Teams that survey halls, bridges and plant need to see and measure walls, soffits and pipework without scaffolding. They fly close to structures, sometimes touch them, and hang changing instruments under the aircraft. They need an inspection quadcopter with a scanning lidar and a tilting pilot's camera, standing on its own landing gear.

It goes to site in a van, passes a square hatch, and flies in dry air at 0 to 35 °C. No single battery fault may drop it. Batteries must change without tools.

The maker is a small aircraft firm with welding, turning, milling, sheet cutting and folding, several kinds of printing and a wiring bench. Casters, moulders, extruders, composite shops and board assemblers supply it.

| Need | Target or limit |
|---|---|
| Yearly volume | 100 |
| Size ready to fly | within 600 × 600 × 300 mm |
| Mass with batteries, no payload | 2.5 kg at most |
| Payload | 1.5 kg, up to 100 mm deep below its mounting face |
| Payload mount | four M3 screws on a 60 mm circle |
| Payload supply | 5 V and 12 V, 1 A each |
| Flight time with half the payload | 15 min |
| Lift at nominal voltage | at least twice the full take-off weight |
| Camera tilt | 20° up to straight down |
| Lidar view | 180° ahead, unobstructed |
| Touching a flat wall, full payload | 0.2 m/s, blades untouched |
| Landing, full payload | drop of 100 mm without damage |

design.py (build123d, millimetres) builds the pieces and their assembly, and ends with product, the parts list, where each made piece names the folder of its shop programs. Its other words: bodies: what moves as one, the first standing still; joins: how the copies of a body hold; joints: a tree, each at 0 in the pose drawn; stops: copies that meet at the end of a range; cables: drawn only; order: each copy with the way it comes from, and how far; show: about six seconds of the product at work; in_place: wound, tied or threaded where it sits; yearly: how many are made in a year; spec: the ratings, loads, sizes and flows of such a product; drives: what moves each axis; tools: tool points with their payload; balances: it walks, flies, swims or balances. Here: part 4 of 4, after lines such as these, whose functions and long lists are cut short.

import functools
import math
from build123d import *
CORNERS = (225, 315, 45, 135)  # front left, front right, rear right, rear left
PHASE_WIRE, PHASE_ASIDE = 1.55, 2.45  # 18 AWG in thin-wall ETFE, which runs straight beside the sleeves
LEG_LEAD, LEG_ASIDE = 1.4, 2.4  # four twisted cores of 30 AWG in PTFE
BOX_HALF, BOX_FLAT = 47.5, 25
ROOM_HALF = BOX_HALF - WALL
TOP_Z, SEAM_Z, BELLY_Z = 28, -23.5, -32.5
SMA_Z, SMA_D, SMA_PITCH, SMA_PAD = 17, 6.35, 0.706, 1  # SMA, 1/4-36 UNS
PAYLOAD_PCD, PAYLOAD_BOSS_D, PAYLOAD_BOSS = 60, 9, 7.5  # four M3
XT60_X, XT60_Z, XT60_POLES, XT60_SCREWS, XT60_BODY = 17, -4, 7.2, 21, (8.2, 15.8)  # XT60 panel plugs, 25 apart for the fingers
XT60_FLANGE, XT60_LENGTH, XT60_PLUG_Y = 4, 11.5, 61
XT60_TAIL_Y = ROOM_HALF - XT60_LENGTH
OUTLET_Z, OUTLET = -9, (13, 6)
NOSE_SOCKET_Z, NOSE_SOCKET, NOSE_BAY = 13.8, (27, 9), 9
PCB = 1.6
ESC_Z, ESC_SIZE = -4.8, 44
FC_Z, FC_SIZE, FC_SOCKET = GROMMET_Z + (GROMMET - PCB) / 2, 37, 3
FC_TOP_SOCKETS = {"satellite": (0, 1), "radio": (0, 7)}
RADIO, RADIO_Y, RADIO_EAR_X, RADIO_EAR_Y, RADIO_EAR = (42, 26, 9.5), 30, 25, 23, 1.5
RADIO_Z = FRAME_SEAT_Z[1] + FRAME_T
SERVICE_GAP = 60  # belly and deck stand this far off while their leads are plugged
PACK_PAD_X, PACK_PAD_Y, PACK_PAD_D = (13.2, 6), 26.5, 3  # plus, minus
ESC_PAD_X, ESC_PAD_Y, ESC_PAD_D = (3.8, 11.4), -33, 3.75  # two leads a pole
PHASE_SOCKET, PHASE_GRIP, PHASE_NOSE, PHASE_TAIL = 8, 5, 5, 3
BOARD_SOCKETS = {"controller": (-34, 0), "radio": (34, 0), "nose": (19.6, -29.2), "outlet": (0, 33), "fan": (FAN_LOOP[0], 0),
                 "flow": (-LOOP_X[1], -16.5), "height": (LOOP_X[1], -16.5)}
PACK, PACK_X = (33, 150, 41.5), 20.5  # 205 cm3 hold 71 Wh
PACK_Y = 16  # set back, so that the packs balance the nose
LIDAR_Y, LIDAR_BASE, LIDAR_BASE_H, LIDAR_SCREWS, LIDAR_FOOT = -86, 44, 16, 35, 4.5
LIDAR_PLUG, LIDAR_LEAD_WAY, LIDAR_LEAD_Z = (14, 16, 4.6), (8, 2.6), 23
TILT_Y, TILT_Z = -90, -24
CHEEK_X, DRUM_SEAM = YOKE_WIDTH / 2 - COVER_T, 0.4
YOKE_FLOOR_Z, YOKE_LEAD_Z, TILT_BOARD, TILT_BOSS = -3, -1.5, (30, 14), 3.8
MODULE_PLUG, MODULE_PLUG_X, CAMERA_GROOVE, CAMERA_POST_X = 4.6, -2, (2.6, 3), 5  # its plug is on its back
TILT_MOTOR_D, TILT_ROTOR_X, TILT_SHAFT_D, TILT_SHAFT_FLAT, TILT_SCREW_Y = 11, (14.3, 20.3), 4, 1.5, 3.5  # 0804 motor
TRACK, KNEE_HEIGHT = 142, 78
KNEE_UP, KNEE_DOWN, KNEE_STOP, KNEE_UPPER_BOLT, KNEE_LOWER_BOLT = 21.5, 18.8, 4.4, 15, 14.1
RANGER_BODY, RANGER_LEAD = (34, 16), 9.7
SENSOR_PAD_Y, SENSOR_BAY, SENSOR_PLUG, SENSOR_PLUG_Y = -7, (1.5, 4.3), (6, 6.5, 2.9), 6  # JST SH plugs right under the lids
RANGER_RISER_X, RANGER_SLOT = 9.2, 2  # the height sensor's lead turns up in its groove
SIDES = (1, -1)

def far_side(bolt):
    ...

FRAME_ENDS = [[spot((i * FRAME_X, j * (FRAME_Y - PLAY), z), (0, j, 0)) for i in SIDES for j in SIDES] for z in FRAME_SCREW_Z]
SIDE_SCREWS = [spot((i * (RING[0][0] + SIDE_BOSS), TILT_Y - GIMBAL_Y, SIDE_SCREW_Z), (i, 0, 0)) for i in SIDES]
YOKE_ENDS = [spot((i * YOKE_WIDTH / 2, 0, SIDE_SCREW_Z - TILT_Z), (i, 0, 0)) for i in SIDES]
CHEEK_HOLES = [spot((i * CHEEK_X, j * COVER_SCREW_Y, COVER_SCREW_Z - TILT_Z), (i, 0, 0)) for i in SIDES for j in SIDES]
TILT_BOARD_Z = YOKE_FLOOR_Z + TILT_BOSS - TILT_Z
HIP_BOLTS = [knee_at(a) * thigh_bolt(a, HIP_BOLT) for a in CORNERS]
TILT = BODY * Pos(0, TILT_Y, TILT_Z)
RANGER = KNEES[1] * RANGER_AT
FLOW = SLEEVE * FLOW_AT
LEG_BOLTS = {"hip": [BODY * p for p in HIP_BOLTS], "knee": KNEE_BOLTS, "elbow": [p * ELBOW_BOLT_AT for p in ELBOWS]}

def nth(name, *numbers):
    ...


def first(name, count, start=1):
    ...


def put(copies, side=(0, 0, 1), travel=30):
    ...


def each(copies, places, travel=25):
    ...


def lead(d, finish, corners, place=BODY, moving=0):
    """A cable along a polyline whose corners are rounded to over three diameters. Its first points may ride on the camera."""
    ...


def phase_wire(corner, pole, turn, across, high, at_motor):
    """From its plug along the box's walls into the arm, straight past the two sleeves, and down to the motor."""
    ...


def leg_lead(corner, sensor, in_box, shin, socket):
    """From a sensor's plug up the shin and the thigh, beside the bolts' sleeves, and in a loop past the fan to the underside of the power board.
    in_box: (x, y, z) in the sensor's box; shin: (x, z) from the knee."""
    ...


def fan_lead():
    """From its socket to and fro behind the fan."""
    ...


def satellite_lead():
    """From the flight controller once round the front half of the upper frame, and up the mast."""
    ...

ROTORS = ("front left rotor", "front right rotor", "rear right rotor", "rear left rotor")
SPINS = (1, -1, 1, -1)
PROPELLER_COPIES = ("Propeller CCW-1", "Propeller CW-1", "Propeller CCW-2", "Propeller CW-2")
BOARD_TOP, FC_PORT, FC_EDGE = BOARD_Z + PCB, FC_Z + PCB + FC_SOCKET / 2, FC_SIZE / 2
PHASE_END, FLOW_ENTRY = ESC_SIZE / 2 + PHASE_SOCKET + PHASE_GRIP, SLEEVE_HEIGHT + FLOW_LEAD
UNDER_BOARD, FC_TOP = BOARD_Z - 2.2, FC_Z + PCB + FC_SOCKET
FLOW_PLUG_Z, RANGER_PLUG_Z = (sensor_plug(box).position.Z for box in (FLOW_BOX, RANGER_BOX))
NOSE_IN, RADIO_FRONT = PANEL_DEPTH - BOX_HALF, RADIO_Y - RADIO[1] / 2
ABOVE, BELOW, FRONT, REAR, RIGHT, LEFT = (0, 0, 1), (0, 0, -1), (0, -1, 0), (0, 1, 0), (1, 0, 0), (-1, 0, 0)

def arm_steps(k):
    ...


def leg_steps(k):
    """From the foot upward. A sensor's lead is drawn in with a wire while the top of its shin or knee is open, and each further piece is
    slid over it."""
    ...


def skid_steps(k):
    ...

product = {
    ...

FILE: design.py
    # Rails
    #   21.6 V (25.2 V full): 12 A in hover, 26 A with full payload, 107 A at full throttle, 120 A at the current limit. Each pack comes by
    #     an XT60 (60 A) and 14 AWG through its own 100 A fuse and ideal diode on the power board; two pairs of 12 AWG lead on to the speed
    #     controller. Above 26.3 V the board returns the braking current to the packs. The packs have no protection circuit and are charged
    #     off the aircraft. The flight controller reads each behind its fuse: it arms only if they agree within 0.3 V, lands at 21 V, and
    #     halves the current limit and lands if one drops out.
    #   5 V 3 A, own converter: flight controller alone, and from its limited ports lidar and satellite antenna.
    #   12 V 3 A, own converter: radio alone, and from its limited port the camera.
    #   Auxiliary 5 V 3 A, own converter: fan, height and flow sensors, outlet (1 A, resettable fuse).
    #   Auxiliary 12 V 3 A, own converter: tilt driver (by the nose socket), outlet (1 A, resettable fuse).
    # Drives and sensors
    #   Rotors: one channel of the speed controller each, three 18 AWG wires in the arm to a keyed plug; 10 A in hover with full payload,
    #     27 A flat out. Sensorless, braked electrically.
    #   Tilt motor and its angle sensor: tilt driver, lead in the right cheek. Camera: radio, lead through the hollow pivot.
    #   Lidar with its own motor: flight controller, lead in the shelf. Satellite antenna: flight controller, flat lead in the mast.
    #   Height and flow sensors: leads in the front legs, with a plug at the sensor and one under the power board, which passes them to the
    #     flight controller. Fan: plug under the power board.
    # Stop: the hand controller's kill switch disarms the speed controller by radio; pulling both XT60 isolates the aircraft.
    # The heavy leads are soldered to boards and inlets on the bench; nothing is soldered in the box.
    # The leads of fan, leg sensors and satellite antenna have service loops: they are plugged with belly or deck held off the box.
    # On the power board each pin-out has a pole count of its own: fan 2, nose 3, leg sensors 4, radio 6, outlet 7, flight controller 10.
    "cables": [
        *[phase_wire(a, *wire) for a in CORNERS
          for wire in ((1, 5.2, -PHASE_ASIDE, -1.2, 8.6), (0, 5.2, -PHASE_ASIDE, 0.7, 10.8), (-1, 7, PHASE_ASIDE, 2.3, 9.7))],
        *[cable for i in SIDES for j, pad, dip, colour in zip(SIDES, PACK_PAD_X, (2.5, 0), ("red rubber", "black rubber"))
          for z, end in [(XT60_Z + j * XT60_POLES / 2, PACK_Y + PACK[1] / 2)] for cable in (
            lead(3.4, colour, [(i * (PACK_X + j * 4), end, TOP_Z + 12 - j * 3), (i * (PACK_X + j * 4), end + 14 - j * 2.5, TOP_Z + 12 - j * 3),
                               (i * XT60_X, end + 14 - j * 2.5, z), (i * XT60_X, XT60_PLUG_Y, z)]),
            lead(3.4, colour, [(i * XT60_X, XT60_TAIL_Y, z), (i * pad, PACK_PAD_Y, z - dip), (i * pad, PACK_PAD_Y, BOARD_TOP)]))],
        *[lead(4.2, colour, [(i * x, ESC_PAD_Y, BOARD_TOP), (i * x, ESC_PAD_Y, ESC_Z + PCB + 2.1), (i * x, -19, ESC_Z + PCB + 2.1)])
          for i, colour in zip(SIDES, ("red rubber", "black rubber")) for x in ESC_PAD_X],
        lead(3, "black rubber", [(*BOARD_SOCKETS["controller"], BOARD_TOP), (*BOARD_SOCKETS["controller"], FC_PORT), (-FC_EDGE, 0, FC_PORT)]),
        lead(1.6, "red rubber", [(*BOARD_SOCKETS["radio"], BOARD_TOP), (*BOARD_SOCKETS["radio"], 6), (30, RADIO_FRONT + 3, RADIO_Z + 5),
                                 (RADIO[0] / 2, RADIO_FRONT + 3, RADIO_Z + 5)]),
        lead(1.6, "red rubber", [(*BOARD_SOCKETS["nose"], BOARD_TOP), (*BOARD_SOCKETS["nose"], NOSE_SOCKET_Z), (NOSE_BAY, NOSE_IN, NOSE_SOCKET_Z)]),
        lead(1.6, "red rubber", [(*BOARD_SOCKETS["outlet"], BOARD_TOP), (*BOARD_SOCKETS["outlet"], OUTLET_Z), (0, -NOSE_IN, OUTLET_Z)]),
        fan_lead(),
        lead(1, "grey rubber", [(ESC_SIZE / 2, 0, ESC_Z + PCB + 1.5), (26, 0, ESC_Z + PCB + 1.5), (26, 0, FC_PORT), (FC_EDGE, 0, FC_PORT)]),
        lead(1.6, "grey rubber", [(*FC_TOP_SOCKETS["radio"], FC_TOP), (*FC_TOP_SOCKETS["radio"], RADIO_Z + 5), (0, RADIO_FRONT, RADIO_Z + 5)]),
        satellite_lead(),
        *[lead(1.6, colour, [(x, LIDAR_Y + LIDAR_PLUG[1] / 2, LIDAR_LEAD_Z), (x, -37, LIDAR_LEAD_Z), (8 + x, -27, FC_PORT), (8 + x, -FC_EDGE, FC_PORT)])
          for x, colour in ((-2, "red rubber"), (0, "black rubber"), (2, "grey rubber"))],
        lead(1.4, "grey rubber", [(0, NOSE_IN, NOSE_SOCKET_Z - 2), (0, -37, NOSE_SOCKET_Z - 2), (-2, -27, FC_PORT), (-2, -FC_EDGE, FC_PORT)]),
        lead(1.4, "black rubber", [(-NOSE_BAY, NOSE_IN, NOSE_SOCKET_Z + 2.5), (-NOSE_BAY, RADIO_FRONT, NOSE_SOCKET_Z + 2.5)]),
        *[lead(1.2, "black rubber", [(i * (ROOM_HALF - 7.5), 0, SMA_Z), (i * 16, 0, SMA_Z), (i * 16, RADIO_FRONT, SMA_Z)]) for i in SIDES],
        *[lead(1.4, "black rubber", [(i * 1.8, TILT_Y + 3, TILT_Z + TILT_BOARD_Z + 1 + FC_SOCKET), (i * 1.8, TILT_Y + 3, 12), (i * 5, -66, 12),
                                     (i * NOSE_BAY, -57, NOSE_SOCKET_Z), (i * NOSE_BAY, 1.5 - BOX_HALF, NOSE_SOCKET_Z)]) for i in (0, 1)],
        lead(1, "black rubber", [(MODULE_PLUG_X - MODULE_PLUG / 2, TILT_Y + 6.6, TILT_Z), (-11, TILT_Y + 6.6, TILT_Z), (-11, TILT_Y, TILT_Z),
                                 (0.9 - CHEEK_X, TILT_Y, TILT_Z), (0.9 - CHEEK_X, TILT_Y, YOKE_LEAD_Z),
                                 (-18.5, TILT_Y, YOKE_LEAD_Z), (-8, TILT_Y, 12), (-8, -66, 12), (-NOSE_BAY, -57, NOSE_SOCKET_Z),
                                 (-NOSE_BAY, 1.5 - BOX_HALF, NOSE_SOCKET_Z)], moving=5),
        lead(0.8, "black rubber", [(CHEEK_X - 1.2, 0, TILT_MOTOR_D / 2), (CHEEK_X - 1.2, 0, YOKE_LEAD_Z - TILT_Z), (19, 0, YOKE_LEAD_Z - TILT_Z),
                                   (TILT_BOARD[0] / 2, 0, TILT_BOARD_Z + 0.5)], TILT),
        leg_lead(CORNERS[0], FLOW, ((0, SENSOR_PLUG_Y, FLOW_PLUG_Z), (0, 0, FLOW_PLUG_Z)),
                 ((LEG_ASIDE, FLOW_ENTRY - KNEE_HEIGHT), (LEG_ASIDE, 3 - KNEE_LOWER_BOLT), (0, 0)), BOARD_SOCKETS["flow"]),
        leg_lead(CORNERS[1], RANGER, ((0, SENSOR_PLUG_Y, RANGER_PLUG_Z), (0, 0, RANGER_PLUG_Z), (-RANGER_RISER_X, 0, RANGER_PLUG_Z),
                                      (-RANGER_RISER_X, 0, KNEE_DOWN - RANGER_LEAD)), ((-1.4, -RANGER_LEAD), (-1.4, 0.5)), BOARD_SOCKETS["height"]),
    ],
    "order": [
        {"put": ["Shell-1"]},
        put(first("Shell insert", 8), BELOW, 10), put(first("Shell insert", 4, 9), ABOVE, 12), put(first("Lidar insert", 4), ABOVE, 10),
        put("Nose socket-1", REAR, 12), put("Outlet-1", FRONT, 12),
        put("Antenna jack-1", LEFT, 15), put("Antenna jack-2", RIGHT, 15), put("Antenna nut-1", RIGHT, 12), put("Antenna nut-2", LEFT, 12),
        *[step for k in range(1, 5) for step in arm_steps(k)],

        {"group": "stack", "steps": [
            {"put": ["Lower frame-1"]}, *each(first("Frame insert", 4), FRAME_ENDS[0], 10), put("Power board-1", BELOW, 15),
            put(first("Stack screw", 4), BELOW, 40), put(first("Battery inlet", 2), REAR, 10),
            {"group": "speed controller", "steps": [{"put": ["Speed controller-1"]}, put(first("Phase socket", 4), ABOVE, 10)]},
            put("@speed controller", ABOVE, 20), put(first("Stack nut", 4), ABOVE, 20),
            put(["Flight controller-1", *first("Grommet", 4)], ABOVE, 15), put(first("Stack nut", 4, 5), ABOVE, 12)]},
        put("@stack", BELOW, 45), *each(first("Frame screw", 4), FRAME_ENDS[0], 25), put(first("Inlet screw", 4), REAR, 15),
        *[{"put": nth("Phase plug", *pair), "path": [[i * (PHASE_NOSE + 1), 0, 0], [0, 0, 8], [-i * (PHASE_NOSE + 1), 0, 0], [0, 0, 35]]}
          for i, pair in zip(SIDES, ((2, 3), (1, 4)))],
        {"group": "radio", "steps": [{"put": ["Upper frame-1"]}, *each(first("Frame insert", 4, 5), FRAME_ENDS[1], 10), put("Radio-1", ABOVE, 12),
                                     put(first("Radio screw", 2), ABOVE, 15)]},
        put("@radio", ABOVE, 25), *each(first("Frame screw", 4, 5), FRAME_ENDS[1], 25),
        put("Radio sink-1", REAR, 30), put(first("Sink screw", 2), ABOVE, 20),
        put(["Lidar base-1", "Lidar head-1", *first("Lidar lens", 2)], ABOVE, 15), put(first("Lidar screw", 4), ABOVE, 45),
        {"group": "damped plate", "steps": [{"put": ["Upper plate-1"]}, put(first("Damper", 4), BELOW, 15)]},
        put("@damped plate", BELOW, 20), put(first("Plate screw", 4), BELOW, 20),
        {"group": "ring", "steps": [{"put": ["Gimbal ring-1"]}, put(first("Ring insert", 4), BELOW, 12), put("Lower plate-1", ABOVE, 10),
                                    put(first("Ring screw", 4), ABOVE, 12)]},
        put("@ring", BELOW, 15),
        {"group": "camera lid", "steps": [{"put": ["Camera lid-1"]}, put("Foam pad-1", FRONT, 10)]},
        {"group": "camera", "steps": [
            {"put": ["Camera housing-1"]}, put("Camera insert-1", ABOVE, 10), put(["Bearing outer-1", "Bearing inner-1"], LEFT, 10),
            put("Camera-1", REAR, 28), put("@camera lid", REAR, 10), put(first("Camera screw", 2), REAR, 10)]},
        {"group": "tilt drive", "steps": [{"put": ["Motor cover-1"]}, put(["Tilt stator-1", "Tilt rotor-1"], LEFT, 10), put(first("Tilt screw", 2), RIGHT, 10)]},
        {"group": "gimbal", "steps": [
            {"put": ["Yoke-1"]}, *each(first("Yoke insert", 6), YOKE_ENDS + CHEEK_HOLES, 10), put("@camera", BELOW, 30), put("Pivot-1", LEFT, 15),
            put("@tilt drive", RIGHT, 20), put("Pivot cover-1", LEFT, 10), *each(first("Cover screw", 4), CHEEK_HOLES, 10),
            put("Set screw-1", ABOVE, 35), put("Tilt driver-1", ABOVE, 15), put(first("Driver screw", 2), ABOVE, 15)]},
        put("@gimbal", BELOW, 15), *each(first("Yoke screw", 2), SIDE_SCREWS, 15),
        {"group": "satellite", "steps": [{"put": ["Antenna seat-1"]}, put("Mast insert-2", REAR, 15), put("Satellite antenna-1", ABOVE, 10),
                                         put(first("Seat screw", 2), BELOW, 20)]},
        {"group": "deck", "steps": [{"put": ["Deck-1"]}, put("Mast insert-1", REAR, 10), put(first("Pack pad", 2), ABOVE, 10), put("Mast-1", ABOVE, 15),
                                    put("Mast screw-1", FRONT, 15), put("@satellite", ABOVE, 15), put("Mast screw-2", FRONT, 35),
                                    *[{"put": [f"Strap-{k}", f"Buckle-{k}"], "in_place": "threaded"} for k in range(1, 5)]]},
        put("@deck", ABOVE, SERVICE_GAP), put(first("Deck screw", 4), ABOVE, 15),
        {"group": "landing gear", "steps": [
            {"put": ["Belly-1"]}, *each(first("Leg insert", 4), map(far_side, HIP_BOLTS), 10), put("Fan-1", ABOVE, 15), put(first("Fan screw", 4), BELOW, 15),
            put(first("Fan nut", 4), ABOVE, 10), put(first("Payload insert", 4), BELOW, 12), *[step for k in range(1, 5) for step in leg_steps(k)],
            {"group": "skids", "steps": [{"put": ["Crossbar-1"]}, *[step for k in (1, 2) for step in skid_steps(k)]]},
            put("@skids", BELOW, 20), *each(first("Leg bolt", 4, 13), LEG_BOLTS["elbow"], 20)]},
        put("@landing gear", BELOW, SERVICE_GAP), put(first("Belly screw", 8), BELOW, 20),
        put(["Antenna elbow-1", "Whip-1"], RIGHT, 12), put(["Antenna elbow-2", "Whip-2"], LEFT, 12),
        put(list(PROPELLER_COPIES), BELOW, 22), put(first("Propeller washer", 4), BELOW, 20), put(first("Propeller nut", 4), BELOW, 20),
        put(first("Pack", 2), REAR, 120),
        put(first("Battery plug", 2), REAR, 15),
    ],
    "show": [
        {"move": {**{rotor: spin * 1080 * turn for rotor, spin in zip(ROTORS, SPINS)}, "lidar scan": scan, "camera tilt": tilt}, "seconds": 1.5, "steady": True}
        for turn, (scan, tilt) in enumerate(((90, -25), (-90, 45), (90, 90), (0, 0)), 1)],
    "spec": {"grams": 2200, "size": [533, 533, 269], "volts": 21.6, "watts": 430, "run_hours": 0.25,
             "mates": [["Belly-1", f"PCD {PAYLOAD_PCD}"]],
             "loads": [{"on": "Belly-1", "newtons": 42, "way": [0, 0, -1]}]},  # the payload at full thrust
}
